Subject: Inspection drone for our rental fleet

Hello,

We rent site equipment to roofers, bridge inspectors and solar contractors. They now ask for a quadcopter inspection drone with a stabilised gimbal camera. Few of them are trained pilots. They land hard, pick the craft up by one arm and leave it in the back of a van. We would take 3,000 a year.

It must hover for half an hour on one battery and weigh no more than 3 kg ready to fly. It has to go into our standard case, 650 x 450 x 300 mm inside, with propellers and camera fitted. The camera records 4K. It must pan through a full turn without turning the craft, and tilt from straight down to 30 degrees above level.

A level landing on concrete at 1 m/s must leave it fit to fly, and so must being lifted by the end of one arm. It will meet drizzle and site dust; we don't ask for a sealing class.

Customers change the battery on site without tools. Our charging cabinets take six-cell lithium packs, 22.2 V, with an XT60I connector and its data contact, so please keep to that. Our depots should be able to exchange a broken leg, arm or camera with ordinary hand tools.

We can pay 2,400 euros apiece, with one battery. We know you as a plastics and metal parts maker with a small assembly bench, and that you can't cut carbon-fibre sheet. Please plan around both.

Regards,
Fleet purchasing

The designer's answer:

## Half an hour against a 450 mm case

The email pulls two ways: long hover wants large propellers, the case wants small ones. I start from an estimated 2.5 kg, which is 24.5 N, or 6.1 N a rotor.

With fixed arms, two rotors side by side in a 450 mm case can be 225 mm across at most. With 330 mm propellers the ideal hover power is 6.13^1.5 / √(2 × 1.2 × 0.0855) = 33.5 W a rotor, 134 W in all, and I expect to draw 280 W after losses. For the same thrust, power rises as diameter falls, so 225 mm propellers would need 280 × 330/225 = 410 W, or 205 Wh for the half hour. A six-cell pack of 7.5 Ah holds 22.2 × 7.5 = 166 Wh. At 280 W the flight takes 140 Wh and leaves a reserve. So the propellers are 330 mm and the arms fold.

Each propeller sits directly on a bought outrunner motor. Hover takes 0.10 N m at 4,800 rpm, against 0.13 N m rated. Full thrust, 13 N, takes 0.22 N m at 7,000 rpm, against a peak of 0.25. Four rotors then lift 52 N, twice the weight. Each speed controller is limited to 11 A, so the motors draw 44 A at most and the whole craft 47 A, under the 50 A main switch and the pack's 60 A fuse.

## Arms that fold and still fly straight

Each rotor stands 198 mm from its fold axis. Front and rear rotors are 375 mm apart, which leaves 45 mm between the discs; a 381 mm propeller would overlap its neighbour. All arms fold toward the tail, the rear pair first by 60 degrees, then the front pair by 111. With the blades laid along the arms, the craft packs to about 547 x 404 x 248 mm.

A cross pin could lock the hinge, but 0.1 mm of play at 10 mm from the axis becomes 2 mm at the rotor. I use a sleeve that slides over the joint and screws onto an M18 x 1 thread. It bears on the hinge block over 36 mm of length and on the arm's tongue over 30, so the same play in each gives about 1.2 mm. Six turns free it, and it stays on the arm. Two disc springs give 0.8 N m of friction, which holds an unlocked arm against 4 N at the pod.

The leads must cross the fold axis. A through bolt would block them, so each hinge has two short 6 mm pivots, with a 7 mm way between acetal liners. Block and tongue are 6061, turned, milled and hard anodised.

The arms are bought carbon tubes, 15 mm outside and 13 inside, cut to length and drilled for set screws. Full thrust bends one with 13 × 153 = 1,990 N mm where the tongue's spigot ends inside it; over a section modulus of 144 mm³ that is 14 MPa. Lifting the craft by one pod gives 26 MPa. The pods are die-cast A380, because motor and speed controller need metal to carry off their heat, and 6,000 a year of each kind, front and rear, justify the dies.

## The frame as a landing spring

If the skids give 5 mm, stopping 2.5 kg from 1 m/s peaks at 2.5 × 1² / 0.005 = 500 N, or 250 N a leg. Retracting legs would clear the camera's view, but need more drives and joints just where the craft is hit. I keep two fixed skids on carbon struts that lean 22 degrees.

The legs are stiff, so the frame must be the spring. It is two 1.5 mm plates, 20 mm apart, with the hinge blocks and leg blocks between them. Carbon sheet is out, as we can't cut it. Aluminium 7075-T6 can: at about 470 MPa against 275 for 6061 it stores (470/275)² = 2.9 times the elastic energy. The plates are laser-cut.

## A camera that turns right round

A two-axis gimbal would leave panning to the craft, so this one has three axes, each with a direct-drive motor and no gears. The moving parts weigh about 225 g. If the balance is 1 mm out, a motor holds 0.225 × 9.81 × 0.001 = 0.002 N m, against 0.03 rated. The pitch axis has its motor in one cheek and a 688 bearing in the other.

Slip rings would allow endless panning, but cost money and wear. The leads run through hollow shafts instead. A single stop pin would allow less than one turn, so a loose ring is carried round before it meets the pin, and the controller can use 320 degrees each way.

Yoke, idler arm and yaw arm could be milled from aluminium and would be stiffer. The price decides against that: they are moulded in glass-filled nylon. The camera housing stays milled, because its two pivot seats must line up. The gimbal hangs on four silicone dampers, and two loose bolts catch it if they tear.

## Keeping water out and changing batteries

Hull and canopy are PC-ABS mouldings with 1.4 mm walls, which meet on a foam gasket. The radio's fan draws only through two filtered intakes in the nose. The main boards are to be varnished, save at their contacts; the model doesn't have that yet.

The pack slides in from the tail, keyed by a cut corner. Two hand knobs lock it with tapered pins, which draw its cap against a gasket. Six turns of each knob free the pack, and a loop takes three fingers. That is slower than a snap latch, but it doesn't rattle loose.

## Bench and depot

With a small bench, faults must show early. Each arm is built, wired and tried alone, then goes into the hull as one piece. Once the hull has its lamps and sockets, the lower plate with power board and radio goes in, then the arms, upper plate, leg sockets, battery tray, legs, gimbal and canopy. Battery and propellers come last.

One screw releases a leg. Four screws and a plug release the gimbal with its dampers. An arm takes longest: canopy, tray and upper plate must come off, and the legs with them, as their sockets' screws pass through that plate.

## Check against the email

- Half an hour's hover: to be tested. It needs 280 W, which is 48 % overall efficiency. At a cautious 400 W, the same reserve leaves only 21 minutes. The half hour would then take 200 Wh, so to keep that reserve the pack would have to grow by at least two fifths, some 300 g of cells, and its case and tray with it.
- 3 kg: met by estimate. The pieces come to about 2.57 kg without cables, a little over the 2.5 kg that I start from, so the first craft must be weighed.
- Case: met, at 547 x 404 x 248 mm. The propellers are rigid and screwed on, so it packs no smaller.
- 4K: met by the bought camera module.
- Full-turn pan: met, at 320 degrees each way. The fixed legs enter sideways views; in diagonal ones the pods begin about 8 degrees above level and the propellers about 18. Whether that suits the inspections has to be asked of the buyer.
- Tilt: met, from 135 degrees down to 45 up. Seen from the lens, the nose begins about 55 degrees above level and the tail about 45, so they can show at the top of an upward view.
- Landing at 1 m/s: to be tested. I estimate 340 MPa in the plates of the 470 they bear, and a permanent set from about 1.35 m/s. Customers who land hard can pass that, so how a bent or cracked plate is found before the next flight must be settled before release.
- Lifting by one arm: to be tested. For a 50 N push on a pod, twice the weight, I estimate 87 MPa in the plates and 71 in the hinge bushes. The nylon lock sleeve, which shares the load, is still to be worked out.
- Drizzle and dust: to be tested; there is no sealing class.
- Battery without tools: met. Charging connector and voltage: met.
- Depot exchange with hand tools: met, though an arm is a long job.
- 3,000 a year: the moulds and dies suit it; bench hours are still to be counted.
- 2,400 euros: not costed. Moulded shells and gimbal arms, laser-cut plates and bought tubes serve it.

Two more weak spots are mine to watch. I estimate the arms' first bending modes at 70 to 100 Hz, and hover is 4,800/60 = 80 Hz. The propellers are bought balanced, the flight controller gets a notch filter, and the first craft needs a vibration test. None of that moves the resonance, and an arm that fails in flight drops the craft on whoever is below. Lifting a 70 Hz mode past full thrust's 7,000/60 = 117 Hz would take (117/70)² = 2.8 times the stiffness, and the plates must stay springy for landings. So I have the flight controller warn the pilot to land, and refuse the next take-off, above a set level of shaking. The controller I list isn't specified for that yet. That level is still open: before release, the arms must outlast it on the bench.

One need of the mouldings is missed. Their inside corners at ribs and bosses are still sharp, and need a 0.6 mm radius, nearly half the wall, before steel is cut, save where a part seats in them. Which corners can take it has to be worked out piece by piece, and the model doesn't have these radii yet.

design.py (build123d, millimetres) builds the pieces and their assembly, and ends with product, the parts list, where each made piece names the folder of its shop programs. Its other words: bodies: what moves as one, the first standing still; joins: how the copies of a body hold; joints: a tree, each at 0 in the pose drawn; after: joints that move first; holds_by: the pair that keeps a setting, or hand, or load; stops: copies that meet at the end of a range; followers: pushed along until they touch; cables: drawn only; order: each copy with the way it comes from, and how far; show: about six seconds of the product at work; comes_out: pulls right out; pushed: stays until it is moved on; yearly: how many are made in a year; spec: the ratings, loads, sizes and flows of such a product; drives: what moves each axis; tools: tool points with their payload; balances: it walks, flies, swims or balances. Part 1 of 5:

FILE: design.py
"""Folding inspection quadcopter with a three-axis camera gimbal. The nose points to -y."""

import functools
import math

from build123d import *


LOW = (Align.CENTER, Align.CENTER, Align.MIN)
HIGH = (Align.CENTER, Align.CENTER, Align.MAX)
SIDES = (1, -1)
M2_CLEAR, M3_CLEAR = 2.4, 3.4
CLINCH_HOLE = 4.2  # self-clinching nuts and standoffs, M2.5 and M3
PILOT, PILOT_DEPTH, PILOT_CLEAR, PILOT_HEAD = 1.7, 9, 2.5, 4.7  # for thread-forming screws ST2.2 x 9.5
PIN_PRESS = 0.02  # holes for m6 dowels are reamed this much under size
PLATE_T = 1.5
WALL, CASE_WALL = 1.4, 1.2  # moulded shells; the battery's case
DRAFT, DEEP_DRAFT, CREST, SHUT_OFF = 1, 0.6, 2, 3  # degrees: as a rule; on deep walls; to each side of a parting line; where core and cavity shut on each other

# Arms: four equal ones in an X; the rear pair stands a little wider.
ARM_Z = 160
ARM_L = 198  # fold axis to rotor axis
FRONT_PIVOT, FRONT_SWEEP = (86, -64), 39
REAR_PIVOT, REAR_SWEEP = (90, 78), 33
TUBE_D, TUBE_WALL = 15, 1
TUBE_BORE = TUBE_D - 2 * TUBE_WALL
BOND_GAP, MOULD_GAP = 0.2, 0.2  # for glue: on a machined diameter; on each side in a moulded pocket

# Fold hinge, along the arm from its axis; hidden by the sleeve
FOOT_D, FOOT_FLATS, FOOT_BACK, FOOT_FRONT = 24, 20, -50, -22.5
FOOT_SCREWS, FOOT_WIDTH, FOOT_COLLAR = (-46, -37), 13, -26
LOCK_THREAD, LOCK_PITCH, LOCK_FROM, RELIEF_D, RELIEF_W = 18, 1, 16.5, 16.4, 1.5
SLEEVE_BORE, SLEEVE_PLAY, HARD_COAT = 19.5, 0.06, 0.03  # tongue and block are hard anodised, barrels and thread too; half of the coat grows outward
BARREL_D = SLEEVE_BORE - SLEEVE_PLAY - 2 * HARD_COAT
KNUCKLE = 14.2  # axis to the floor of each fork
FORK_GAP, FORK_STEP, FORK_LEAD_IN = 14.4, 12.3, 0.5
PRONG_END, OVERSWING = KNUCKLE - 0.2, 2  # the open stop lies 2 degrees past straight, so that the sleeve alone sets the arm's line
EAR_IN, EAR_OUT, EAR_TIP = 5.2, 6.8, -7
TONGUE_SHOULDER, TONGUE_END = 23, 44.5
WIRE_WAY, TONGUE_WAY, TONGUE_WAY_END, WAY_EDGE = 10, 7, 31.5, 0.4
PIVOT_D, PIVOT_HEAD_D, PIVOT_HEAD_T, PIVOT_PILOT_D, PIVOT_PILOT_L, PIVOT_SINK_D = 6, 9, 0.7, 4, 0.5, 6.5
PIVOT_THREAD, PIVOT_SINK, PIVOT_PLAY = 2.5, 0.2, 0.1  # with this play the two barrels line up in the sleeve, whatever their holes stray
LINER_D, LINER_T, LINER_RIM, LINER_ROUND, LINER_PRESS = 11, 0.4, 0.55, 0.7, 0.08  # a way of 7 is left between the two, for leads that are 6.5 over their sleeve
DISC_OD, DISC_ID, DISC_T, DISC_FREE, DISC_FITTED = 12.5, 6.2, 0.5, 0.85, 0.6  # DIN 2093 B: 285 N as fitted; the two hold 0.8 N m, 4 N at the pod
BUSH_D, BUSH_FLANGE_D, BUSH_FLANGE_T, BUSH_L = 7.5, 12, FORK_GAP / 2 - EAR_OUT, 1.5
FOLD = round(2 * math.degrees(math.atan(2 * KNUCKLE / BARREL_D)))  # the front arms: where the two barrels meet
STOWED, REAR_FLOOR, SWEEP_END, SWEEP_R = 60, EAR_TIP - 0.5, 13, 4  # the rear arms: the ears' tips meet a slanted floor
SLEEVE_ROOT, SLEEVE_END = FOOT_FRONT, 30.5
SLEEVE = [(SLEEVE_ROOT, 27.4, 7), (-9.5, 24.8, 7), (3.5, 23.4, 7.5), (16.5, 22.8, 8.5)]  # its squarish, flared body: along the arm, across its flats, corner radius
GRIP_D, GRIP_END, NOSE_D, LIP_BORE = 24, 27.5, 19, 15.5  # the round collar at its outer end
SLEEVE_CORE = (13.3, 3.2, 1.8, 11)  # its four corners are cored: radius, diameters at mouth and floor, depth
SLEEVE_THREAD, SLEEVE_LIP, SLEEVE_TRAVEL = LOCK_FROM + 0.5, TONGUE_SHOULDER + 2, 40
GROOVE_W, GROOVE_DEPTH = 1, 0.4
LATCH_X, LATCH, LATCH_TOP, LATCH_BAR = (9.5, 17.5, 25), (4.4, 9), (15.5, 16.5, 16), (3.4, 14)  # the thumb latch: three lumps, their size and heights, and the bar that joins them
STUD_X, STUD_D, STUD_OUT = 23.5, 4.4, 15.5
ORING, ORING_X, ORING_GROOVE = (17, 1.5), -19, (17.1, 2)  # squeezed a fifth by the sleeve, which it keeps from shaking loose
ROOT_PIN_X, POD_PIN_X, TUBE_PIN, TUBE_HOLE = 27.5, -30, 3, 3.1  # set screws that stand in the tube's holes: they clock tongue and pod, and back the glue

# Motor pod, about the rotor axis
POD_D, POD_BOTTOM, POD_SHOULDER, POD_TOP, SEAT_D = 32, -17.5, 7.5, 10.5, 26
ROOM_D, ROOM_TOP, ROOM_FLAT, POD_FILLET = 29.5, 6.5, 13, 4.5
SOCKET_D, SOCKET_MOUTH, SOCKET_FLOOR, SOCKET_BACK, POD_NECK_D = 20, -49, -25, -23, 14.6
SOCKET_SEAMS = (-45, -26.5)  # two seam lines round the socket
TAB_W, TAB_OUT, TAB_LOW = 9, 19.3, -13  # on the outer side of the front pods
WEDGE_W, WEDGE_OUT, WEDGE_TOP, WEDGE_LAND = 14, 24.5, 14, 1.2  # the lip beside the light of the rear pods
LIGHT_D, LIGHT_R, PHASE_HOLE, PHASE_X, DECK_POCKET, DECK_POCKET_TOP = 5, 11.8, 5.5, 9.5, 8, 9  # light and lead holes, room for the solder joints
RING_T, FACET_R, FACET_DEPTH = 2.5, 11, 2  # the light ring is faced to lie 0.5 under the motor's seat; the root of its facets
MOTOR_CIRCLE, MOTOR_SINK_D, MOTOR_SINK_TOP = 16, 6.5, 7.5  # four M3 on a 16 mm circle; their heads bear on the deck
STUB_SCREW_Z = -14
GROMMET_D, GROMMET_L = 11, 10.5
STUB_D, STUB_TIP_D, STUB_BORE, STUB_END, STUB_FLANGE, PLUG_H = 15, 16.5, 12.2, -63, 3, 7
ANTENNA = (11.6, 38, 0.8)
LIGHT_BOARD_D, LIGHT_BOARD_T, LIGHT_BOARD_EDGE, LIGHT_PADS = 28.8, 1, 3.5, -1.2
ESC = (3.6, 12, 17)
ESC_Z, ESC_PAD_T = -8.8, 0.5

# Rotor motor and propeller
BELL_D, BASE_H, BELL_TOP, PROP_SEAT, PROP_SEAT_D = 29.5, 3.5, 26, 32, 18
STATOR_D, STATOR_H, SHAFT_D, BEARING_D, BEARING_W = 24, 17, 4, 9, 4  # bearings 4 x 9 x 4
HUB_D, HUB_T, CAP_T = 20, 4.4, 4.6
PROP_SCREWS = {1: 12, -1: 10}  # by hand: a propeller fits only a motor of its own hand
TIP_Z, TRAILING_EDGE, CAMBER = 1.1, 0.3, 0.045  # the leading edge rises from the hub to the tip
PROP_PITCH = 140  # 13 x 5.5 inch: 6.1 N at 4800 rpm and 0.10 N m, 13 N at 7000 rpm and 0.22 N m
BLADE = [(3, 14, 3.9, 0), (11, 14.5, 3.9, 1.5), (18, 16, 3.9, 8), (26, 19, 3.8, 16), (36, 24, 3.3, 20), (50, 27.5, 2.8, 20), (70, 27, 2.3, None), (95, 24, 1.9, None),
         (120, 19.5, 1.5, None), (140, 15, 1.2, None), (155, 10.5, 0.9, None), (165, 6, 0.7, None)]  # radius, chord, thickness, angle where the pitch doesn't set it
REAR_BLADE_ANGLE = 42

# Frame
LOWER_Z = ARM_Z - FOOT_FLATS / 2 - PLATE_T
UPPER_Z = ARM_Z + FOOT_FLATS / 2
DECK_Z = UPPER_Z + PLATE_T
PLATE_EDGE = 63.5  # beside the legs
LOWER_SIDE = [(33, -78), (44, -51), (50, -44), (56, -47.5), (62, -42), (60.5, -36.5), (50, -28), (50, -14), (PLATE_EDGE, -8), (PLATE_EDGE, 8), (50, 14), (50, 44), (63.5, 53.5), (62.5, 61.5), (50, 61.5), (42, 74), (30, 78)]
UPPER_SIDE = [(40, -60), (56, -51), (62, -42), (61.6, -33), (62.6, -11), (PLATE_EDGE, -8), (PLATE_EDGE, 10), (64.5, 32), (55, 38), (55, 45), (63.5, 53.5), (62.5, 61.5), (54, 69.5), (30, 78)]
LEG_SCREWS = [(57.5, -3.6), (57.5, 3.6)]
LEG_BLOCK_IN, LEG_BLOCK_OUT, LEG_BLOCK_W, LEG_BLOCK_SLANT = 51.8, 66.8, 14, 16  # its foot stands out over the socket's toe
HULL_SCREW, HULL_PAD_D, TRAY_SCREWS = (24, 68), 9.4, [(47, -20), (47, 39)]
PDB, PDB_Y, PDB_STAND, PDB_HOLES = (56, 106, 1.6), 14, 6, 30.5  # 30.5 mm board pattern
PDB_TOP = LOWER_Z + PDB_STAND + PDB[2]
RADIO, RADIO_AT, RADIO_FINS, RADIO_HOLES = (40, 26, 9), (-13, -72), 7, 28
FAN, FAN_T, FAN_BORE, FAN_HUB, FAN_HOLES, FAN_AT = 25, 10, 22.6, 14, 20, (-18, -73)  # it blows down on the radio's fins
FAN_SEAL, FAN_SEAL_T, FAN_SEAL_SQUEEZE, FAN_LEAD_Z = 32, 3, 0.9, DECK_Z + 3.8
RISER_X, RISER_Y, RISER_L, RISER_W = 47.5, 17.5, 29, 6  # slots for the leads that rise beside the battery

# Shells
BELLY_Z, SEAM_Z = 144, 197
NOSE_Y, TAIL_Y = -106, 92
HULL_PLAN, HULL_CORNER = [(37, NOSE_Y), (68, -53), (73.5, 60), (44, TAIL_Y + 10)], 13  # at the rim; the tail is cut off square
BELLY_PLAN, TUCK, BILGE = [(29, -99), (52, -44), (54, 50), (38, TAIL_Y + 10)], 0.25, 6  # the walls draw in to the belly: this share evenly, the rest in a cubic curve
BROW, BROW_H, BROW_SLOPE = 1.8, 1.5, 35  # the rim stands out over the walls
LIP_OUT, LIP_IN, LIP_H, GASKET_W, GASKET_T, GASKET_SQUEEZE = 3.6, 4.8, 2.8, 3.1, 1.5, 0.45
RIM_Z = SEAM_Z - GASKET_T + GASKET_SQUEEZE
SHOULDER = [(-23, 28.4, 14, 14.2, 8.5), (-58, 36, 15.6, 18.5, 12)]  # the flared root of each arm: along it, width, below and above its axis, corner radius
SHOULDER_FACE, SHOULDER_HOLE, SHOULDER_HOLE_R, SHOULDER_L = SHOULDER[0][0], 25.2, 7, SHOULDER[0][0] - SHOULDER[-1][0]
ARM_OPENING, DRIVER_WAY = (21, 19, 24.8), (7.6, 6)  # in the hull, under each root: width at its foot and top, height; the slot to the hinge block's screws, which drains the shell too
HOOD, HOOD_Z, HOOD_L, HOOD_LEAN = (21, 15), 18.5, 22, 12  # the open box on it: width and height, its middle above the arm, its length; its mouth leans out with the hull
LEG_FAIRING, LEG_FAIRING_Z, LEG_HOLE = [(69.4, 10.5), (46, 22)], 146, (62.8, 12.6, 11)  # the swell over each leg: half its plan, its underside; the socket's hole: middle and half axes
NOSE_SEAM_X, NOSE_SEAM_LOW, SEAM_LINE = 25, 160, (1, 0.4)
SKIRT_Z, SKIRT_IN, HUMP_IN = 204, 7, 3.4
BEADS_Z, BEAD, BEADS_Y = (206.5, 210.5), (1.6, 0.6), (-48, 62)  # two beads along the hump's foot: width and height, ends
HUMP_Z = 190
HUMP = [(-110, 58, 243, 2.6), (-76, 60, 245, 2.7), (-42, 61, 245, 2.7), (-8, 61, 243, 2.6), (26, 60, 238, 2.7), (60, 57, 231, 3), (94, 52, 223, 4)]  # y, half width, top, fullness
BROW_Z, SLOPE, PANEL_L, PANEL_LOW, PANEL_HIGH, PANEL_T = 198.5, 39, 68, 32, 27, 1.6
PANEL_SCREW = (10, 11)
CHEEK_FOOT = (63, -56)
INTAKE_X, INTAKE_BACK, INTAKE_FLOOR, INTAKE_LEAN, INTAKE_RIM = 35, -66, 205.2, 8, (1.6, 1.2)  # a niche that runs straight back from each cheek: inner wall, back wall and floor; its rim's width and height
BAR_X, SILL_Z, BAR_W, SILL_H, BAR_OUT, SILL_OUT = 40.5, 211.2, 2.6, 3.2, 4, 7  # the upright bar and the sill before the opening in its back wall
FILTER_T, OPENING_EDGE = 1.5, (0.8, 2.2)  # what is left of the back wall: at floor and inner wall, along the cheek
PLENUM_BACK, PLENUM_WALL, PLENUM_ROOT, SNOUT = -57.2, WALL, 1.9, FAN + 1  # the duct shuts the canopy's nose off: the fan's only way to draw is through the two filters
RIDGE, RIDGE_AT, RIDGE_Z = (18, 26), (19, -37), 248
CANOPY_SCREWS, CANOPY_POST, CANOPY_SEAT, CANOPY_BOSS_D, CANOPY_WELL_D = [(58, -22), (60.2, 28)], 25, 198, 8.8, 6.4  # on standoffs of the upper plate, in wells of the hump
LAMP, LAMP_Z = (12, 4.5), 187.5
STATUS_Z, STATUS_ALONG = (184, 174, 164), 11
KNOB_Z, KNOB_SEAT, KNOB_D, KNOB_L, KNOB_THREAD, KNOB_PITCH, KNOB_THREAD_L, KNOB_PIN_D, KNOB_PIN_L = 208, 61, 13, 12, 5, 0.8, 15, 3.5, 9.2
KNOB_WASHER, KNOB_WASHER_SQUEEZE = (5, 11, 1), 0.2  # rubber; it keeps the knob from shaking loose
KNOB_FLOOR = KNOB_SEAT - KNOB_WASHER[2] + KNOB_WASHER_SQUEEZE
KNOB_TAPER = (0.75, 2)  # the pin's tip draws the battery home against its gasket
KNOB_BOSS_D, KNOB_INSERT, KNOB_BOSS_END = 10.5, 7, 53  # its thread is in a boss of the tray
KNOB_HOLE, KNOB_SLOT = KNOB_PIN_D + 1.2, (KNOB_PIN_D + 0.4, KNOB_PIN_D + 1.4)  # in the tray; upright in the battery
BUTTON_X, BUTTON_THREAD, BUTTON_PITCH, BUTTON_HOLE, BUTTON_NUT = -13, 7, 0.75, 7.4, (10, 2)
USB, USB_X = (10.4, 4.6, 10), 13  # USB-C socket for set-up and logs

# Battery and its tray
BATTERY, BATTERY_Z, BATTERY_R, TRAY_PLAY = (80, 155, 42.6), 173, 4, 0.4  # at the case's mouth
CASE_DRAFT, KEY, CASE_ROUND = 0.5, 5.2, 1.8  # degrees; the cut corner, low on the right; the front edges
BATTERY_MID = BATTERY_Z + BATTERY[2] / 2
BATTERY_SEAL, BATTERY_CAP, BATTERY_RIM, CAP_SKIRT = TAIL_Y + 1, 1.6, 4.5, 7  # the rim on the cap's skirt squeezes its gasket a third against the tail
BATTERY_BACK = BATTERY_SEAL + CAP_SKIRT
BATTERY_FRONT = BATTERY_BACK - BATTERY[1]
LOOP, LOOP_BAR, LOOP_LAND = (48, 15), (3, 4.4), 0.7  # three fingers go through the grip
GAUGE, GAUGE_Z = (32, 8, 0.8), 208.5
CELLS, CELL_COUNT = (68, 129, 36), 6  # the case leaves them 5 to 11 % to swell
CELL_FOAM, CELL_FOAM_SQUEEZE, CELL_STOP_W = 4, 1.2, 11  # foam over the pack's whole back and on its two shoulders in front; it takes up 1 of length
CELLS_BACK, CELLS_Z = BATTERY_BACK - CELL_FOAM + CELL_FOAM_SQUEEZE, BATTERY_Z + CASE_WALL + CELLS[2] / 2
CELLS_FRONT = CELLS_BACK - CELLS[1]
TABS, PROTECTION, PROTECTION_X = (44, 2, 28), (20, 8, 33), -12  # the protection board stands beside the plug
GAUGE_LEAD = (PROTECTION_X, CELLS_Z + CELLS[2] / 2 + 0.6)  # it runs straight over foam and cells
XT60, XT60_AT, XT60_PITCH, XT60_LEAD_IN = (15.6, 8.2), (15, 190), 7.2, 0.6
XT60_FLOAT, XT60_HOLDER, XT60_FLANGE, XT60_POSTS, XT60_POST_D = 0.5, 14.5, (36, 12, 2), 27, 4.2  # the socket floats on two posts
XT60_NOSE, XT60_BODY, XT60_CUPS, XT60_WELL = 7, 7, 4, 7.5  # the plug lies in a well, 0.5 behind the case's front, and its flange bears on the well's floor
XT60_FACE, XT60_SOCKET_L = BATTERY_FRONT + XT60_WELL, XT60_HOLDER + XT60_FLANGE[2] + 0.5
TRAY_BACK, BRIDGE_BACK, HOOP_FRONT, SHELF_Z = 76, 28, 62, 227
BAY_ROOF = BATTERY_Z + BATTERY[2]
BRIDGE_Z = BAY_ROOF + WALL
TRAY_GAPS, TRAY_SPINE, TRAY_SILL, RAIL_IN = [(-36, -21), (10, 21), (31, 60)], (22.5, 22.5, 3), 10, 28  # between its hoops: ends, and how far the roof stands out there; height of the sills; inner edge of the rails
ROOF_RIBS, ROOF_RIB_H = (-17, BRIDGE_BACK - WALL / 2), 9  # they stiffen the flight controller's shelf
PAD_GAP, PAD_FRONT_X, PADS_Y = 2.1, 27, (-46, (HOOP_FRONT + TRAY_BACK) / 2)  # foam pads hold the battery, squeezed 30 %
COMPASS = (14, 11, 2.5)  # on the hoop, 110 from the cells' tabs
FC, FC_Y, FC_PAD, FC_PADS, FC_UPPER_PORT = (38, 38, 12), 6, (10, 10, 3), 26, 8.7
GNSS, GNSS_Y, GNSS_HOLES = (28, 28, 9), -33, 35

# Legs
LEAN, TRACK, SKID_Z, SKID_L, SKID_D, STRUT_D = 22, 238, 7, 186, 10, 12
LEG_L = (LOWER_Z - SKID_Z) / math.cos(math.radians(LEAN))  # skid to the plate, along the strut
LEG_SOCKET_D, LEG_SOCKET_L, LEG_SOCKET_TOP, LEG_SOCKET_BORE = 21, 24, 3.5, 14
COLLAR_D, COLLAR_L, COLLAR_SPIGOT, COLLAR_DEPTH, COLLAR_BORE, COLLAR_GROOVES = 17, 21, 10, 18, STRUT_D + BOND_GAP, (-5, -16)
CROSS_SCREW, CROSS_SEAT, CROSS_SEAT_D = 6, 9.5, 6
TEE_D, TEE_H, TEE_SKID_D, TEE_L, STRUT_FOOT, TEE_GAP = 14.6, 20, 12.6, 24, 6.5, 0.08
SKID_CAP_D, SKID_CAP_L, SKID_CAP_END = 14, 17, 4

# Gimbal
YAW_Y, YAW_POSE, RING_POSE = -12, -12, 90
BRACKET, BRACKET_H, BRACKET_HOLES, BRACKET_POST = 55, 9, 45, 8  # 45 mm gimbal pattern
BRACKET_SINK = (6, 5)  # the bracket's own screws are sunk, and it stays on the belly: diameter, depth
MOUNT, MOUNT_LUG = (48, 73), (7, 4.5)  # four screws before and behind the base take the gimbal off with its dampers; the lugs' width and thickness
HANGER_Z, CARRIER_Z = BELLY_Z - BRACKET_H - PLATE_T, 112
DAMPERS, DAMPER_D, DAMPER_NECK, DAMPER_LIP, DAMPER_END = (78, 44), 14, 8, 11, 1.6
CATCH_L, CATCH_FREE, WASHER, LOCK_NUT = 35, 2, (3.2, 9, 0.8), (5.5, 2.4, 4)  # a loose bolt through two dampers catches the gimbal
CATCHES = [(side * DAMPERS[0] / 2, side * DAMPERS[1] / 2) for side in (1, -1)]  # two dampers across the diagonal
CATCH_LOW, CATCH_HIGH = CARRIER_Z - DAMPER_END - CATCH_FREE - WASHER[2], HANGER_Z + PLATE_T + DAMPER_END  # the two washers' undersides
CATCH_COLLAR, CATCH_LIFT = (4, 7), 0.1  # a collar on the belly, just over each nut, keeps the bolt from jumping
BASE, BASE_TOP, BASE_SCREWS = (61, 63), 130, (52, 54)
BASE_BLOCKS = [(-41, 6, -42, -31.7, 111, 129), (10, 18, -38, -29, 113.5, 126), (28.5, 39, -40, -31.7, 108, 120), (30.7, 44, -12, 4, 108, 127), (43.3, 54, -12, 12, 117, 130), (47, 53.4, -31, -11.1, 121, 129),
               (-39, -29, -8, 8, 113.5, 124)]  # the cover's stepped blocks, hollow from below: x from and to, y from and to, z from and to
BASE_WEBS = [(-29, 4.5, -32.5, -28, 128.5), (23, 33, -32.5, -29, 119.5), (28, 31.5, -10.5, 2.5, 126.5)]  # they tie on the three blocks that hang down beside the plate
GIMBAL_BOARD, GIMBAL_BOARD_CORNER, GIMBAL_STAND, GIMBAL_HOLES = (56, 56, 1.2), 8, 12, (44, 38)
DROP_X, DROP_Y, DROP_SLOT = -3, -21.4, (14, 6)  # where the gimbal's lead comes down, from the yaw axis; its plug passes the slots head first
BELLY_SOCKET, BELLY_PLUG, BELLY_X, BELLY_Y = (8.6, 17), (8, 7), 13, -14  # the gimbal's connector, inside the bracket: width and length of each half; the socket's back
CUP_D, CUP_BORE, CUP_LOW, CUP_DECK, CUP_FLANGE_D, CUP_SCREW_R, CUP_HOLE = 33, 30, 107, 120, 44, 19.2, 12
GM_D, GM_L, GM_BORE, GM_STATOR_HOLES, GM_ROTOR_HOLES, GM_WALL = 28, 13, 6.5, 19, 14, 1.5  # gimbal motor; plugs of 3 and 4 poles pass its shaft
GM_PILOT, GM_PILOT_L, GM_SEAT_L = 9, 1, 1.2  # the rotor is centred by its pilot, the stator by its rim
NECK_D, NECK_TOP, NECK_COLLAR = 23, CUP_DECK - GM_L, (36, 106.7, 1.2)  # the straight post; its collar: diameter, top, rim
NECK_FOOT, KEEL = [(-14, 98), (-2.4, 98), (12.8, 88.5)], 5  # the post's underside from the side, just over what the camera sweeps; degrees that it rises to each side
NECK_HEEL, NECK_FLOOR = [(16, 85.4), (19.6, 80.5), (22.6, 80.5)], 95  # its back goes on down behind the camera; the floor inside
NECK_SCREWS = {-1: 10, 1: 14}  # lengths of the front and the rear pair
LENS_Z, REACH = 59, 12  # height of the roll and pitch axes; pitch axis ahead of the yaw axis, where the roll motor balances the camera
YOKE_FRONT, YOKE_BACK, YOKE_H, YOKE_IN, YOKE_R = 35.5, 43.5, 20, 25.5, 2.5
ROLL_Y = YOKE_BACK - REACH
ROLL_BARREL_D, ROLL_END = 33, ROLL_Y + 24
LINK_W, LINK_H, LINK_AT, LINK_FALL = 20, 9, (33, 88.5), 15  # from the post's foot it passes over the yoke, and from this point of its middle line falls to the roll motor
LINK_WALL, LINK_FRONT, LINK_COVER = 2.5, (8.2, 94.5, 104), (1, 0.4)  # the leads are laid in from the left: the channel's front end with its floor and roof; thickness and ledge of its flush cover
CHEEK_D, CHEEK_IN, CHEEK_OUT, CHEEK_COVER, CHEEK_SCREW_R, YOKE_SCREW_Z = 42, 22, 35.5, 5, 17, 6
CAMERA, CAMERA_R, CAMERA_FRONT, CAMERA_BACK, CAMERA_SIDE, CAMERA_ROOF, CAMERA_FACE = (42, 48), 8, 15, 21, 2, 1.5, 3
CAMERA_SCREWS, CAMERA_CORNER, CAMERA_BEVEL, CAMERA_FILLET = (33, 39), 9.2, 2, 4.5
BEZEL_STEPS, BEZEL_BORE, BEZEL_SPIGOT, BEZEL_SCREW_R = [(41, 8), (38.5, 11.5), (36, 14)], 28, 31, 18  # diameter, height
BEZEL_HOLE_DEPTH, CAMERA_HOLE_DEPTH = 7.2, 7
CARD, CARD_SLOT, CARD_Y, CARD_SUNK = (11, 1, 15), (13, 2.6), -16, 0.3  # microSD in a push-push reader: when home, it ends so far behind the dust plug
WINDOW_D, WINDOW_T, WINDOW_SEAT = 30.8, 1.1, 11
LENS_D, LENS_BARREL_D, MODULE, MODULE_HOLES = 16, 27, 29, 23
TRUNNION_PLUG_D, TRUNNION_BORE, IDLER, IDLER_RACE, IDLER_X = 19, GM_BORE, (8, 16, 5), 10.6, 24  # bearing 688
IDLER_SEAT = IDLER[1] + 2 * MOULD_GAP  # without a shoulder: the ring is bonded last, where the motor's bearings put it
COUNTERWEIGHT = (26, 3)  # opposite the pitch motor
GYRO = (14, 12, 1)
YAW_RANGE, ROLL_RANGE, PITCH_RANGE = (-320, 320), (-45, 45), (-135, 45)
STOP_D, YAW_STOP_L, YAW_LUG, PITCH_STOP_L, PITCH_STOP_R, OVERTRAVEL = 2.5, 8, (6, 2.6, 108.4), 6, 13, 4  # pins that keep the leads from winding up when the power is off
STOP_RING, STOP_RING_Z, STOP_TAB = (33.4, 36, 3), 106.8, (4, 21)  # the post's lug takes this loose ring along until its tab meets the pin: nearly two turns from stop to stop


def mirrored(half):
    """A closed outline from its right half."""
    return [*half, *[(-x, y) for x, y in reversed(half)]]


def both(*points):
    return [(side * x, y) for x, y in points for side in SIDES]


def corners(across, along):
    return [(sx * across / 2, sy * along / 2) for sx in SIDES for sy in SIDES]


def polar(radius, count=4, start=45):
    return [(radius * math.cos(a), radius * math.sin(a)) for a in (math.radians(start + 360 * k / count) for k in range(count))]


def lean(depth, angle=DRAFT):
    """What a drafted wall gains over that depth."""
    return depth * math.tan(math.radians(angle))


def rounded(points, radius):
    """A polygon with round corners."""
    with BuildSketch() as outline:
        Polygon(*points, align=None)
        fillet(outline.vertices(), radius)
    return outline.sketch


def half_section(points, axis="Z"):
    """The section of a turned piece, from (radius, length) corners."""
    with BuildSketch(Plane.XZ if axis == "Z" else Plane.XY) as section:
        Polygon(*(points if axis == "Z" else [(along, r) for r, along in points]), align=None)
    return section.sketch


def across(y):
    """A plane square to the craft's length: its x is x, its y is the height, it looks forward."""
    return Plane.XZ.offset(-y)


def squarish(x, width, below, above, corner):
    """A section square to an arm: widest at the parting, with round corners."""
    with BuildSketch(Plane.YZ.offset(x)) as section:
        Polygon(*mirrored([(width / 2 - lean(below, CREST), -below), (width / 2, 0), (width / 2 - lean(above, CREST), above)]), align=None)
        fillet([v for v in vertices() if abs(v.Y) > 1], corner)
    return section.sketch


def tuck(z):
    """How far the hull's walls have drawn in at that height: 0 at the rim, 1 at the belly."""
    down = (RIM_Z - z) / (RIM_Z - BELLY_Z)
    return TUCK * down + (1 - TUCK) * down ** 3


def hull_plan(z):
    return [(x + (x_low - x) * tuck(z), y + (y_low - y) * tuck(z)) for (x, y), (x_low, y_low) in zip(HULL_PLAN, BELLY_PLAN)]


def nose_y(z):
    return hull_plan(z)[0][1] + BROW


def on_bevel(z, along):
    """An upright plane on the right bevel of the nose."""
    corner, next_corner = (Vector(*point, z) for point in hull_plan(z)[:2])
    run = (next_corner - corner).normalized()
    return Plane(corner + run * along, (0, 0, 1), (run.Y, -run.X, 0)).offset(-BROW)


HEADINGS = [-FRONT_SWEEP, REAR_SWEEP, 180 - REAR_SWEEP, 180 + FRONT_SWEEP]  # front right, rear right, rear left, front left
WAYS = [1, 1, -1, -1]  # all four fold toward the tail
ARMS = [Location((way * x, y, ARM_Z), (0, 0, heading)) for (x, y), way, heading in zip((FRONT_PIVOT, REAR_PIVOT, REAR_PIVOT, FRONT_PIVOT), WAYS, HEADINGS)]
FOOT_HOLES = [tuple((arm * Pos(x, 0, 0)).position)[:2] for arm in ARMS for x in FOOT_SCREWS]
MOTOR_HOLES, LIGHTS = polar(MOTOR_CIRCLE / 2), polar(LIGHT_R, start=0)[1:]
BRACKET_SCREWS = [(x, YAW_Y + y) for x, y in corners(BRACKET_HOLES, BRACKET_HOLES)]
PDB_SCREWS = [(x, PDB_Y + y) for x, y in corners(PDB_HOLES, PDB_HOLES)]
RADIO_SCREWS = [(RADIO_AT[0] + side * RADIO_HOLES / 2, RADIO_AT[1]) for side in SIDES]
FAN_SCREWS = [(FAN_AT[0] + side * FAN_HOLES / 2, FAN_AT[1] + side * FAN_HOLES / 2) for side in SIDES]
LEGS = [Rot(0, 0, turn) * Location((TRACK / 2, 0, SKID_Z), (0, -LEAN, 0)) for turn in (0, 180)]
FRONT = Plane((0, NOSE_Y, BROW_Z), (1, 0, 0), (0, -math.sin(math.radians(SLOPE)), math.cos(math.radians(SLOPE))))  # the canopy's sloping face
STATUS = [on_bevel(z, STATUS_ALONG) for z in STATUS_Z]


# ---------------------------------------------------------------- shells
def outline_of(half, inset):
    with BuildSketch() as outline:
        add(rounded(mirrored(half), HULL_CORNER))
        if inset:
            offset(amount=-inset)
    return outline.sketch


def plan(inset, tail=TAIL_Y):
    """The fuselage's rim from above."""
    with BuildSketch() as outline:
        add(outline_of(HULL_PLAN, inset))
        split(bisect_by=Plane.ZX.offset(tail), keep=Keep.BOTTOM)
    return outline.sketch


def tail_plane(wall):
    """The tail's flat face, or with a wall the drafted one inside the hull."""
    return Plane((0, TAIL_Y - wall, RIM_Z), (1, 0, 0), (0, 1, -lean(1, DEEP_DRAFT) if wall else 0))


@functools.cache
def tub(wall):
    """The lower shell's form, or with a wall the room in it."""
    low, high = BELLY_Z + wall, RIM_Z + (1 if wall else -1)
    mean_tuck = HULL_PLAN[1][0] - BELLY_PLAN[1][0]
    levels = [low + (high - low) * k / 6 for k in range(7)]
    sections = [Pos(0, 0, z) * outline_of(hull_plan(z), BROW + wall * math.hypot(1, mean_tuck * (tuck(z - 0.5) - tuck(z + 0.5)))) for z in levels]
    with BuildPart() as form:
        loft(sections)
        fillet(form.faces().sort_by(Axis.Z)[0].edges(), BILGE - wall)
        split(bisect_by=tail_plane(wall), keep=Keep.BOTTOM)
    return form.part


def leg_fairings(wall):
    """The swells that cover the leg blocks, or with a wall the rooms in them."""
    top = RIM_Z + (1 if wall else -1)
    with BuildPart() as fairings:
        with BuildSketch(Plane.XY.offset(top)), PolarLocations(0, 2):
            add(rounded([*LEG_FAIRING, *[(x, -y) for x, y in reversed(LEG_FAIRING)]], 6))
            if wall:
                offset(amount=-wall)
        extrude(amount=LEG_FAIRING_Z + wall - top, taper=DEEP_DRAFT)
    return fairings.part


def leg_holes():
    """The leg sockets come up through these."""
    with BuildPart() as holes:
        with BuildSketch(Plane.XY.offset(BELLY_Z - 1)), Locations(*both((LEG_HOLE[0], 0))):
            SlotOverall(2 * LEG_HOLE[1] + 0.7, 2 * LEG_HOLE[2] + 0.7)
        extrude(amount=LOWER_Z + PLATE_T + 1.4 - BELLY_Z, taper=SHUT_OFF)
    return holes.part


def shoulder_form():
    """An arm's flared root with its hood, about the fold axis."""
    roof, mouth = SHOULDER[0][3], SHOULDER_FACE + lean(HOOD[1], HOOD_LEAN)
    with BuildPart() as root:
        with BuildSketch(Plane.YZ.offset(mouth - HOOD_L)), Locations((0, HOOD_Z)):
            RectangleRounded(*[size + 2 * lean(HOOD_L, CREST) for size in HOOD], 3 + lean(HOOD_L, CREST))
        extrude(amount=HOOD_L, taper=CREST)
        with BuildSketch(Plane.YZ.offset(mouth)), Locations((0, HOOD_Z)):
            RectangleRounded(HOOD[0] - 2 * WALL, HOOD[1] - 2 * WALL, 3 - WALL)
        extrude(amount=-HOOD_L, taper=DEEP_DRAFT, mode=Mode.SUBTRACT)
        split(bisect_by=Plane((SHOULDER_FACE - 0.5, 0, roof), z_dir=(1, 0, -lean(1, HOOD_LEAN))), keep=Keep.BOTTOM)
        loft([squarish(*row) for row in SHOULDER], ruled=True)
    return root.part


def driver_slot():
    """Under a hinge block's two screws, about the fold axis."""
    with BuildPart() as slot:
        with BuildSketch(Plane.XY.offset(LOWER_Z - ARM_Z)):
            (back, front), (wide, narrow) = FOOT_SCREWS, [diameter / 2 for diameter in DRIVER_WAY]
            add(rounded([(back - wide, -wide), (front + narrow, -narrow), (front + narrow, narrow), (back - wide, wide)], 2.4))
        extrude(amount=BELLY_Z - 1 - LOWER_Z, taper=-SHUT_OFF)
    return slot.part


def arm_opening():
    """The hinge block's foot and the plates' tabs pass the hull here; about the fold axis."""
    foot, top, height = ARM_OPENING
    with BuildPart() as opening:
        extrude(Plane.YZ.offset(SHOULDER_FACE + 3) * rounded(mirrored([(foot / 2, -height / 2), (top / 2, height / 2)]), 1.5), -SHOULDER_L)
    return opening.part


def shoulder(arm):
    """It is bonded on the hull, whose corner its back follows."""
    with BuildPart() as root:
        add(shoulder_form())
        add(arm.inverse() * tub(0), mode=Mode.SUBTRACT)
        with BuildSketch(Plane.YZ.offset(SHOULDER_FACE)):
            RectangleRounded(SHOULDER_HOLE, SHOULDER_HOLE, SHOULDER_HOLE_R)
        extrude(amount=-SHOULDER_L, taper=DEEP_DRAFT, mode=Mode.SUBTRACT)
        add(driver_slot(), mode=Mode.SUBTRACT)
    return root.part


def make_right_front_shoulder():
    return shoulder(ARMS[0])


def make_right_rear_shoulder():
    return shoulder(ARMS[1])


def make_left_rear_shoulder():
    return mirror(shoulder(ARMS[1]), Plane.XZ)


def make_left_front_shoulder():
    return mirror(shoulder(ARMS[0]), Plane.XZ)


def battery_outline(play):
    with BuildSketch() as outline:
        with Locations((0, BATTERY_MID)):
            RectangleRounded(BATTERY[0] + 2 * play, BATTERY[2] + 2 * play, BATTERY_R + play)
    return outline.sketch


def battery_section(y, play):
    """The case across its length: it tapers to the front over a level floor, and one cut corner keys it."""
    less = lean(BATTERY_BACK - y, CASE_DRAFT)
    half, low, high, key = BATTERY[0] / 2 - less + play, BATTERY_Z - play, BATTERY_Z + BATTERY[2] - 2 * less + play, KEY + 0.6 * play
    with BuildSketch(across(y)) as section:
        Polygon((-half, low), (half - key, low), (half, low + key), (half, high), (-half, high), align=None)
        fillet([v for v in vertices() if v.X < 0 or v.Y > BATTERY_MID], BATTERY_R + play)
    return section.sketch


def battery_mouth():
    """The opening in the tail, half in the hull and half in the canopy."""
    with BuildPart() as mouth:
        loft([battery_section(TAIL_Y + 1, TRAY_PLAY + 0.1), battery_section(TAIL_Y - 7, TRAY_PLAY)], ruled=True)
    return mouth.part


def tail_holes():
    """Safety button, USB socket and air outlets"""
    with BuildPart() as holes:
        with BuildSketch(across(TAIL_Y + 1)):
            with Locations((BUTTON_X, ARM_Z)):
                Circle(BUTTON_HOLE / 2)
            with Locations((USB_X, ARM_Z)):
                RectangleRounded(USB[0] + 2 * MOULD_GAP, USB[1] + 2 * MOULD_GAP, 1.5)
            with Locations(*both((29, ARM_Z))), GridLocations(4, 1, 4, 1):
                SlotOverall(14, 2.5, rotation=90)
        extrude(amount=4)
    return holes.part


def lamp_window():
    with BuildPart() as window:
        with BuildSketch(across(NOSE_Y - 1)), Locations((0, LAMP_Z)):
            RectangleRounded(LAMP[0] + 2 * MOULD_GAP, LAMP[1] + 2 * MOULD_GAP, 1.5)
        extrude(amount=-6)
    return window.part


def nose_seams():
    """Two lines beside the nose's face."""
    levels = [NOSE_SEAM_LOW + (RIM_Z - 5.5 - NOSE_SEAM_LOW) * k / 4 for k in range(5)]
    with BuildPart() as seams:
        with BuildSketch(*[Plane.YZ.offset(side * NOSE_SEAM_X) for side in SIDES]):
            with BuildLine():
                floor = Spline(*[(nose_y(z) + SEAM_LINE[1], z) for z in levels])
                Polyline(floor @ 1, (NOSE_Y - 1, levels[-1]), (NOSE_Y - 1, levels[0]), floor @ 0)
            make_face()
        extrude(amount=SEAM_LINE[0] / 2, both=True)
    return seams.part


def driver_holes():
    """For the screws of hinge blocks and radio"""
    with BuildPart() as holes:
        with Locations(*ARMS):
            add(driver_slot())
        with Locations(*[(x, y, BELLY_Z - 1) for x, y in RADIO_SCREWS]):
            Cone(3.4, 3.2, LOWER_Z - BELLY_Z + 1, align=LOW)
    return holes.part


HULL_PADS = [*BRACKET_SCREWS, *both(HULL_SCREW)]


def hull_shell():
    """As moulded, before the holes for the status lights."""
    with BuildPart() as hull:
        add(tub(0))
        with BuildPart():  # the brow
            extrude(Pos(0, 0, RIM_Z) * outline_of(HULL_PLAN, 0), BROW_H, dir=(0, 0, -1))
            with BuildSketch(Plane.XY.offset(RIM_Z - BROW_H)):
                add(outline_of(HULL_PLAN, 0))
            extrude(amount=-4.5, taper=BROW_SLOPE)
            split(bisect_by=tail_plane(0), keep=Keep.BOTTOM)
        add(leg_fairings(0))
        add(tub(WALL), mode=Mode.SUBTRACT)
        add(leg_fairings(WALL), mode=Mode.SUBTRACT)
        with Locations(*ARMS):
            add(arm_opening(), mode=Mode.SUBTRACT)
        with Locations(*[(x, y, LOWER_Z) for x, y in HULL_PADS]):  # pads under the frame
            Cone(HULL_PAD_D / 2, HULL_PAD_D / 2 - 0.2, LOWER_Z - BELLY_Z - WALL / 2, align=HIGH)
            Cylinder(M3_CLEAR / 2, LOWER_Z - BELLY_Z, align=HIGH, mode=Mode.SUBTRACT)
        with Locations(*[(x, y, BELLY_Z) for x, y in both(HULL_SCREW)]):
            Cylinder(3.2, 1.5, align=LOW, mode=Mode.SUBTRACT)
        with BuildSketch(Plane.XY.offset(BELLY_Z)), Locations((DROP_X, YAW_Y + DROP_Y)):  # the gimbal's lead
            SlotOverall(*DROP_SLOT)
        extrude(amount=2 * WALL, mode=Mode.SUBTRACT)
        with BuildSketch(Plane.XY.offset(BELLY_Z)), Locations((BELLY_X, YAW_Y + BELLY_Y + 4)), GridLocations(BELLY_SOCKET[0] + MOULD_GAP + WALL, 1, 2, 1):  # saddle for its socket
            Rectangle(WALL, 8)
        extrude(amount=2 - BELLY_SOCKET[0], taper=DRAFT)
        with BuildSketch(Plane.XY.offset(BELLY_Z)), Locations(*[(x, YAW_Y + y) for x, y in CATCHES]):
            Circle(CATCH_COLLAR[1] / 2)
            Circle(CATCH_COLLAR[0] / 2, mode=Mode.SUBTRACT)
        extrude(amount=CATCH_HIGH + WASHER[2] + LOCK_NUT[2] + CATCH_LIFT - BELLY_Z)
        for opening in (driver_holes(), leg_holes(), battery_mouth(), tail_holes(), lamp_window(), nose_seams()):
            add(opening, mode=Mode.SUBTRACT)
    return hull.part


@functools.cache
def make_hull():
    with BuildPart() as hull:
        add(hull_shell())
        with Locations(*STATUS):
            Cylinder(1.5 + MOULD_GAP, 4 * WALL, mode=Mode.SUBTRACT)
    return hull.part


def hump(wall):
    """The hump, lofted along the craft through full arches."""
    arches = []
    for y, half, top, fullness in HUMP:
        turns = [math.pi * (1 - math.cos(math.pi * k / 14)) / 4 + math.pi * k / 28 for k in range(15)]
        spots = [((half - wall) * math.cos(t), (top - HUMP_Z - wall) * math.sin(t), (abs(math.cos(t)) ** fullness + abs(math.sin(t)) ** fullness) ** (-1 / fullness)) for t in turns]
        arch = Edge.make_spline([Vector(x * grow, y, HUMP_Z + z * grow) for x, z, grow in spots], parameters=turns)
        arches.append(Wire([arch, Edge.make_line(arch @ 1, arch @ 0)]))
    return Solid.make_loft(arches)


def cheek(side):
    """The slanted face beside the front panel: its three corners and its plane."""
    points = [FRONT.from_local_coords((side * (PANEL_LOW + 1.5), 0, 0)), FRONT.from_local_coords((side * (PANEL_HIGH + 1.5), PANEL_L, 0)), Vector(side * CHEEK_FOOT[0], CHEEK_FOOT[1], BROW_Z)]
    foot = points[2] - points[0]
    return points, Plane(points[0], foot, foot.cross(points[1] - points[0]) * side)


def crown(wall):
    """The canopy's form, or with a wall the room in it."""
    with BuildPart() as form:
        add(hump(wall))
        if not wall:
            with BuildPart():
                with Locations(*[(0, sum(BEADS_Y) / 2, z) for z in BEADS_Z]):
                    Box(200, BEADS_Y[1] - BEADS_Y[0], BEAD[0])
                add(hump(-BEAD[1]), mode=Mode.INTERSECT)
        with BuildSketch(Plane.XY.offset(SEAM_Z + 1)):
            add(outline_of(HULL_PLAN, HUMP_IN + wall + 0.1))
        extrude(amount=60, taper=CREST, mode=Mode.INTERSECT)
        for side in SIDES:
            split(bisect_by=cheek(side)[1].offset(-wall), keep=Keep.BOTTOM)
        with BuildPart() as ridges:
            with BuildSketch(Plane.XY.offset(RIDGE_Z - wall - 16)), Locations(*both(RIDGE_AT)):
                RectangleRounded(*[size + 2 * (lean(12, CREST) - wall) for size in RIDGE], 7.5 - wall)
            extrude(amount=16, taper=CREST)
            fillet(ridges.edges().group_by(Axis.Z)[-1], 3.5 - wall)
        if wall:  # inside the lip and the skirt
            inset = LIP_IN + wall - WALL
            levels = [(SEAM_Z - LIP_H - 1, inset - 0.1), (BROW_Z + 1.2, inset + 0.05), (SKIRT_Z - wall, SKIRT_IN + 0.65 * wall)]
        else:
            levels = [(SEAM_Z, 0), (BROW_Z, 0), (SKIRT_Z + 1, SKIRT_IN * (SKIRT_Z + 1 - BROW_Z) / (SKIRT_Z - BROW_Z))]
        with BuildPart():
            loft([Pos(0, 0, z) * outline_of(HULL_PLAN, inset) for z, inset in levels], ruled=True)
            for side in () if wall else SIDES:  # the skirt's ledge falls to both sides
                split(bisect_by=Plane((side * HUMP[2][1], 0, SKIRT_Z), z_dir=(side * lean(1, DEEP_DRAFT), 0, 1)), keep=Keep.BOTTOM)
        split(bisect_by=FRONT.offset(-wall), keep=Keep.BOTTOM)
        split(bisect_by=Plane((0, TAIL_Y - 1.2 * wall, SEAM_Z), (1, 0, 0), (0, 1, lean(1, DRAFT) if wall else 0)), keep=Keep.BOTTOM)
    return form.part


INTAKE_WALL = Plane((0, INTAKE_BACK, INTAKE_FLOOR), (1, 0, 0), (0, -math.cos(math.radians(INTAKE_LEAN)), math.sin(math.radians(INTAKE_LEAN))))  # the back wall of both niches


def intake_niche(side, grow, length=40):
    """The niche in a cheek, open to the front; with grow, the outside of its walls."""
    sections = []
    for y in (INTAKE_BACK + 8, INTAKE_BACK - length):
        inner, floor = INTAKE_X - grow + lean(y - INTAKE_BACK, DEEP_DRAFT), INTAKE_FLOOR - grow + lean(y - INTAKE_BACK, DEEP_DRAFT)
        outline = [(inner, floor), (70, floor), (70, floor + 32), (inner - lean(32, CREST), floor + 32)]
        sections.append(Wire.make_polygon([(side * x, y, z) for x, z in outline]))
    with BuildPart() as niche:
        add(Solid.make_loft(sections, ruled=True))
        split(bisect_by=INTAKE_WALL.offset(-grow), keep=Keep.TOP)
    return niche.part


def meet(first, second, third):
    """The point that three planes share."""
    return first.intersect(second).intersect(third)


def intake_opening(side, grow=0):
    """The triangle that is open in a niche's back wall, in that wall's plane."""
    slant = cheek(1)[1].offset(-OPENING_EDGE[1])
    inner, floor = Plane.YZ.offset(INTAKE_X + OPENING_EDGE[0] - 0.4), Plane.XY.offset(INTAKE_FLOOR + OPENING_EDGE[0])
    spots = [INTAKE_WALL.to_local_coords(meet(INTAKE_WALL, *pair)) for pair in ((inner, floor), (floor, slant), (slant, inner))]
    with BuildSketch() as opening:
        add(rounded([(side * p.X, p.Y) for p in spots][::side], 1))
        if grow:
            offset(amount=grow)
    return opening.sketch


def intake_panes(side):
    """The ways for the air, between bar and sill."""
    with BuildPart() as panes:
        with BuildSketch(INTAKE_WALL):
            add(intake_opening(side))
            with Locations((0, SILL_Z - INTAKE_FLOOR)):
                Rectangle(200, SILL_H + 0.6, mode=Mode.SUBTRACT)
            with Locations((side * BAR_X, SILL_Z - INTAKE_FLOOR)):
                Rectangle(BAR_W + 0.4, 40, align=(Align.CENTER, Align.MIN), mode=Mode.SUBTRACT)
        extrude(amount=WALL + 0.6, dir=(0, 1, 0), both=True)
    return panes.part


def intake_bars(side):
    with BuildPart() as bars:
        with BuildSketch(across(INTAKE_BACK + 1.5)), Locations((side * (INTAKE_X + 12), SILL_Z)):
            Rectangle(26, SILL_H)
        extrude(amount=SILL_OUT + 1.5, taper=CREST)
        with BuildSketch(across(INTAKE_BACK + 4)), Locations((side * BAR_X, SILL_Z)):
            Rectangle(BAR_W, 22, align=(Align.CENTER, Align.MIN))
        extrude(amount=BAR_OUT + 4, taper=CREST)
        split(bisect_by=cheek(side)[1].offset(-0.5), keep=Keep.BOTTOM)
        split(bisect_by=INTAKE_WALL.offset(-WALL / 2), keep=Keep.TOP)
    return bars.part


def intake_rim(side):
    """A raised border round the niche."""
    face = cheek(1)[1]
    inner, floor, back = Plane.YZ.offset(INTAKE_X - INTAKE_RIM[0] - 0.4), Plane.XY.offset(INTAKE_FLOOR - 0.9), INTAKE_WALL.offset(-INTAKE_RIM[0] - 0.3)
    spots = [meet(face, *pair) for pair in ((inner, floor), (floor, back), (back, inner))]
    with BuildPart() as rim:
        extrude(Face(Wire.make_polygon([(side * p.X, p.Y, p.Z - 0.5) for p in spots])), INTAKE_RIM[1] + 0.5, dir=(0, 0, 1))
    return rim.part


def canopy_wells(diameter, floor, way=1):
    """The screws' wells, or the bosses round them."""
    with BuildPart() as wells:
        with Locations(*[(x, y, floor) for x, y in both(*CANOPY_SCREWS)]):
            Cone(diameter / 2, diameter / 2 + way * lean(36, DEEP_DRAFT), 36, align=LOW)
    return wells.part

KNOB_SEATS = [Plane((side * KNOB_FLOOR, 0, KNOB_Z), z_dir=(side, 0, 0)) for side in SIDES]


@functools.cache
def canopy_room(wall):
    """The room under the canopy, round the niches, the wells and the knobs' seats."""
    with BuildPart() as room:
        add(crown(wall))
        for side in SIDES:
            add(intake_niche(side, wall), mode=Mode.SUBTRACT)
        add(canopy_wells(CANOPY_BOSS_D + 2 * (wall - WALL), UPPER_Z + CANOPY_POST + WALL - wall), mode=Mode.SUBTRACT)
        with Locations(*[Plane((side * (KNOB_FLOOR - wall), 0, KNOB_Z), z_dir=(side, 0, lean(1, CREST))) for side in SIDES]):
            Cylinder(KNOB_D / 2 + 0.8 + wall, 12, align=LOW, mode=Mode.SUBTRACT)
    return room.part


def knob_pockets():
    """Round each knob, and the hole for its stem."""
    with BuildPart() as pockets:
        with Locations(*KNOB_SEATS):
            Cone(KNOB_D / 2 + 0.6, KNOB_D / 2 + 0.6 + lean(15), 15, align=LOW)
            Cylinder(KNOB_THREAD / 2 + 0.5, 4, align=HIGH)
    return pockets.part


def canopy_shell():
    """As moulded, before the pilot holes for the panel's screws."""
    with BuildPart() as canopy:
        add(crown(0))
        with BuildSketch(Plane.XY.offset(SEAM_Z)):  # lip that locates it in the hull
            add(plan(LIP_OUT, TAIL_Y - 4))
        extrude(amount=-LIP_H)
        with Locations(*KNOB_SEATS):
            Cone(KNOB_D / 2 - 0.2, KNOB_D / 2 - 0.5, 4, align=HIGH)
        for side in SIDES:
            add(intake_rim(side))
        add(canopy_room(WALL), mode=Mode.SUBTRACT)
        for side in SIDES:
            add(intake_niche(side, 0), mode=Mode.SUBTRACT)
            add(intake_bars(side))
            add(intake_panes(side), mode=Mode.SUBTRACT)
        add(canopy_wells(CANOPY_WELL_D, CANOPY_SEAT), mode=Mode.SUBTRACT)
        with Locations(*[(x, y, SEAM_Z) for x, y in both(*CANOPY_SCREWS)]):
            Cylinder(M3_CLEAR / 2, 10, mode=Mode.SUBTRACT)
        add(knob_pockets(), mode=Mode.SUBTRACT)
        with BuildSketch(FRONT.offset(1)):  # opening behind the panel
            add(rounded(mirrored([(PANEL_LOW - 7, 25), (PANEL_HIGH - 6, PANEL_L - 12)]), 4))
        extrude(amount=4, dir=(0, 0, -1), mode=Mode.SUBTRACT)
        with BuildPart():  # two webs take the panel's screws
            with BuildSketch(Plane.XY.offset(BROW_Z + 14)), Locations(*both((PANEL_SCREW[0], NOSE_Y + 10.5))):
                RectangleRounded(4.6, 13, 2)
            extrude(amount=-14, taper=DRAFT)
            split(bisect_by=FRONT.offset(-WALL / 2), keep=Keep.BOTTOM)
        add(battery_mouth(), mode=Mode.SUBTRACT)
    return canopy.part


@functools.cache
def make_canopy():
    with BuildPart() as canopy:
        add(canopy_shell())
        with Locations(FRONT), Locations(*both(PANEL_SCREW)):
            Cylinder(PILOT / 2, PILOT_DEPTH + 2, align=HIGH, mode=Mode.SUBTRACT)
    return canopy.part


SNOUT_MOUTH, PLENUM_TOP = DECK_Z + FAN_SEAL_T - FAN_SEAL_SQUEEZE, SEAM_Z + PLENUM_WALL


def snout(wall):
    """It comes down over the fan, onto its seal; with no wall, the way through it."""
    with BuildPart() as form:
        with BuildSketch(Plane.XY.offset(PLENUM_TOP)), Locations(FAN_AT):
            grow = wall + lean(PLENUM_TOP - SNOUT_MOUTH, DEEP_DRAFT)
            RectangleRounded(SNOUT + 2 * grow, SNOUT + 2 * grow, 2.5 + grow)
        extrude(amount=SNOUT_MOUTH - PLENUM_TOP, taper=DEEP_DRAFT)
    return form.part


def fan_lead_notch():
    with BuildPart() as notch:
        with BuildSketch(Plane.XY.offset(DECK_Z)), Locations((FAN_AT[0] - SNOUT / 2, FAN_AT[1])):
            Rectangle(5, 3.4)
        extrude(amount=FAN_LEAD_Z + 1 - DECK_Z, taper=2 * CREST)
    return notch.part


def make_air_duct():
    """Floor, bulkhead and snout; it is bonded into the canopy's nose"""
    height = RIDGE_Z - PLENUM_TOP
    with BuildPart() as duct:
        with BuildSketch(Plane.YZ):
            Polygon((NOSE_Y, SEAM_Z), (PLENUM_BACK, SEAM_Z), (PLENUM_BACK, PLENUM_TOP), (PLENUM_BACK - lean(height, CASE_DRAFT), RIDGE_Z), (PLENUM_BACK - PLENUM_ROOT + lean(height, CASE_DRAFT), RIDGE_Z),
                    (PLENUM_BACK - PLENUM_ROOT, PLENUM_TOP), (NOSE_Y, PLENUM_TOP), align=None)
        extrude(amount=80, both=True)
        add(crown(WALL + MOULD_GAP / 2), mode=Mode.INTERSECT)
        add(snout(PLENUM_WALL))
        add(snout(0), mode=Mode.SUBTRACT)
        add(fan_lead_notch(), mode=Mode.SUBTRACT)
    return duct.part


def make_intake_filter():
    """Water-repellent: it keeps dust and spray out of the cooling air"""
    with BuildPart() as foam:
        extrude(intake_opening(1, 1), FILTER_T, dir=(0, 0, 1))
    return foam.part


def make_fan_seal():
    """Lies round the fan, under the canopy's snout"""
    with BuildPart() as foam:
        with BuildSketch():
            RectangleRounded(FAN_SEAL, FAN_SEAL, 4)
            RectangleRounded(FAN + 0.4, FAN + 0.4, 2, mode=Mode.SUBTRACT)
        extrude(amount=FAN_SEAL_T)
    return foam.part


def make_front_panel():
    with BuildPart() as panel:
        extrude(rounded(mirrored([(PANEL_LOW, 2.5), (PANEL_HIGH, PANEL_L)]), 3), PANEL_T + 1)
        chamfer(panel.edges().group_by(Axis.Z)[-1], 1)
        with BuildSketch(Plane.XY.offset(PANEL_T)):  # sunk field between two rails
            Polygon(*mirrored([(22, 0), (22, 20), (17, 48), (17, PANEL_L + 1)]), align=None)
        extrude(amount=1, mode=Mode.SUBTRACT)
        extrude(Pos(0, 0, PANEL_T) * rounded(mirrored([(18, 20), (14, 46)]), 2), 0.8)
        extrude(Pos(0, 0, PANEL_T) * rounded(mirrored([(15, 50), (15, PANEL_L - 3)]), 2), 0.5)
        with Locations(*both(PANEL_SCREW)):
            Cylinder(PILOT_CLEAR / 2, 10, mode=Mode.SUBTRACT)
    return panel.part


def make_gasket():
    """Runs all round the seam, from one side of the battery's mouth to the other"""
    with BuildPart() as gasket:
        with BuildSketch():
            add(plan(MOULD_GAP, TAIL_Y - MOULD_GAP))
            add(plan(MOULD_GAP + GASKET_W, TAIL_Y - MOULD_GAP - GASKET_W), mode=Mode.SUBTRACT)
            with Locations((0, TAIL_Y)):
                Rectangle(BATTERY[0] + 4 * TRAY_PLAY, 4 * GASKET_W, mode=Mode.SUBTRACT)
        extrude(amount=GASKET_T)
    return gasket.part


KNOB_OUTSIDE = [(KNOB_PIN_D / 2 - KNOB_TAPER[0], -KNOB_THREAD_L - KNOB_PIN_L), (KNOB_PIN_D / 2, -KNOB_THREAD_L - KNOB_PIN_L + KNOB_TAPER[1]), (KNOB_PIN_D / 2, -KNOB_THREAD_L),
                (KNOB_THREAD / 2, -KNOB_THREAD_L + 0.75), (KNOB_THREAD / 2, 0), (KNOB_D / 2 - 1, 0), (KNOB_D / 2, 1), (KNOB_D / 2, KNOB_L)]
KNOB_ROUND, KNOB_RELIEF = 4.5, (3.8, 2)


def make_knob():
    """Screws through the canopy into the tray; its pin locks the battery."""
    with BuildPart() as knob:
        revolve(half_section([(0, KNOB_OUTSIDE[0][1]), *KNOB_OUTSIDE, (0, KNOB_L)]), Axis.Z)
        fillet(knob.edges().filter_by(GeomType.CIRCLE).sort_by(Axis.Z)[-1], KNOB_ROUND)
        with BuildSketch():
            Circle(KNOB_THREAD / 2 + 1)
            Circle(KNOB_RELIEF[0] / 2, mode=Mode.SUBTRACT)
        extrude(amount=-KNOB_RELIEF[1], mode=Mode.SUBTRACT)
    return knob.part


# ---------------------------------------------------------------- frame
def make_lower_plate():
    with BuildPart() as plate:
        with BuildSketch():
            add(rounded(mirrored(LOWER_SIDE), 3))
            for x, y, width, length in ((0, -24, 32, 34), (0, PDB_Y, 20, 22), (0, 49, 66, 28), (19.5, -59, 23, 26), (-16, -55, 32, 16)):
                with Locations((x, y)):
                    RectangleRounded(width, length, 5, mode=Mode.SUBTRACT)
            with Locations(*both((36.5, -16), (36.5, 22))):
                RectangleRounded(17, 22, 5, mode=Mode.SUBTRACT)
            with Locations(*FOOT_HOLES, *both(*LEG_SCREWS), *RADIO_SCREWS):
                Circle(M3_CLEAR / 2, mode=Mode.SUBTRACT)
            with Locations(*BRACKET_SCREWS, *both(HULL_SCREW), *PDB_SCREWS):
                Circle(CLINCH_HOLE / 2, mode=Mode.SUBTRACT)
        extrude(amount=PLATE_T)
    return plate.part


def make_upper_plate():
    x, y = FAN_AT
    tongue = [(x - 16, UPPER_SIDE[0][1]), (x - 16, y - 16), (x + 16, y - 16), (x + 16, UPPER_SIDE[0][1])]
    with BuildPart() as plate:
        with BuildSketch():
            add(rounded(mirrored(UPPER_SIDE) + tongue, 3))
            with Locations((0, -27), (0, 39)):
                RectangleRounded(72, 50, 8, mode=Mode.SUBTRACT)
            with Locations(*both((RISER_X, RISER_Y))):
                SlotOverall(RISER_L, RISER_W, rotation=90, mode=Mode.SUBTRACT)
            with Locations(FAN_AT):
                Circle(FAN_BORE / 2, mode=Mode.SUBTRACT)
            with Locations(*FAN_SCREWS):  # metal is left round the two nuts
                Circle(4.3)
            with Locations(*FOOT_HOLES, *both(*LEG_SCREWS)):
                Circle(M3_CLEAR / 2, mode=Mode.SUBTRACT)
            with Locations(*both(*TRAY_SCREWS, *CANOPY_SCREWS), *FAN_SCREWS):
                Circle(CLINCH_HOLE / 2, mode=Mode.SUBTRACT)
        extrude(amount=PLATE_T)
    return plate.part


def make_leg_block():
    """Stands between the plates over a leg's socket and leads the leg's moment into both"""
    top = LEG_BLOCK_OUT - FOOT_FLATS * math.tan(math.radians(LEG_BLOCK_SLANT))
    with BuildPart() as block:
        with BuildSketch(Plane.XZ):
            Polygon((LEG_BLOCK_IN, 0), (LEG_BLOCK_OUT, 0), (top, FOOT_FLATS), (LEG_BLOCK_IN, FOOT_FLATS), align=None)
        extrude(amount=LEG_BLOCK_W / 2, both=True)
        with Locations(*LEG_SCREWS):
            Cylinder(M3_CLEAR / 2, FOOT_FLATS, align=LOW, mode=Mode.SUBTRACT)
    return block.part


def bay_side(y, z=BATTERY_MID):
    """The inside of the tray's wall: it follows the battery's taper, and leans for the mould."""
    return BATTERY[0] / 2 - lean(BATTERY_BACK - y, CASE_DRAFT) + PAD_GAP + lean(BATTERY_MID - z, DEEP_DRAFT)


def pad_roof(y):
    return BATTERY_Z + BATTERY[2] - 2 * lean(BATTERY_BACK - y, CASE_DRAFT) + PAD_GAP


SIDE_SEATS = [Plane((side * bay_side(y), y, BATTERY_MID), z_dir=(-side, lean(1, CASE_DRAFT), -lean(1, DEEP_DRAFT)), x_dir=(side * lean(1, CASE_DRAFT), 1, 0)) for y in PADS_Y for side in SIDES]
ROOF_SEATS = [Plane((x, y, pad_roof(y)), (1, 0, 0), (0, 0, -1)) for x, y in (*both((PAD_FRONT_X, PADS_Y[0])), (0, PADS_Y[1]))]
PAD_SEATS = SIDE_SEATS + ROOF_SEATS
TRAY_FRONT = BATTERY_FRONT - WALL - 0.3
XT60_POST_AT = [(XT60_AT[0] + side * XT60_POSTS / 2, XT60_AT[1]) for side in SIDES]
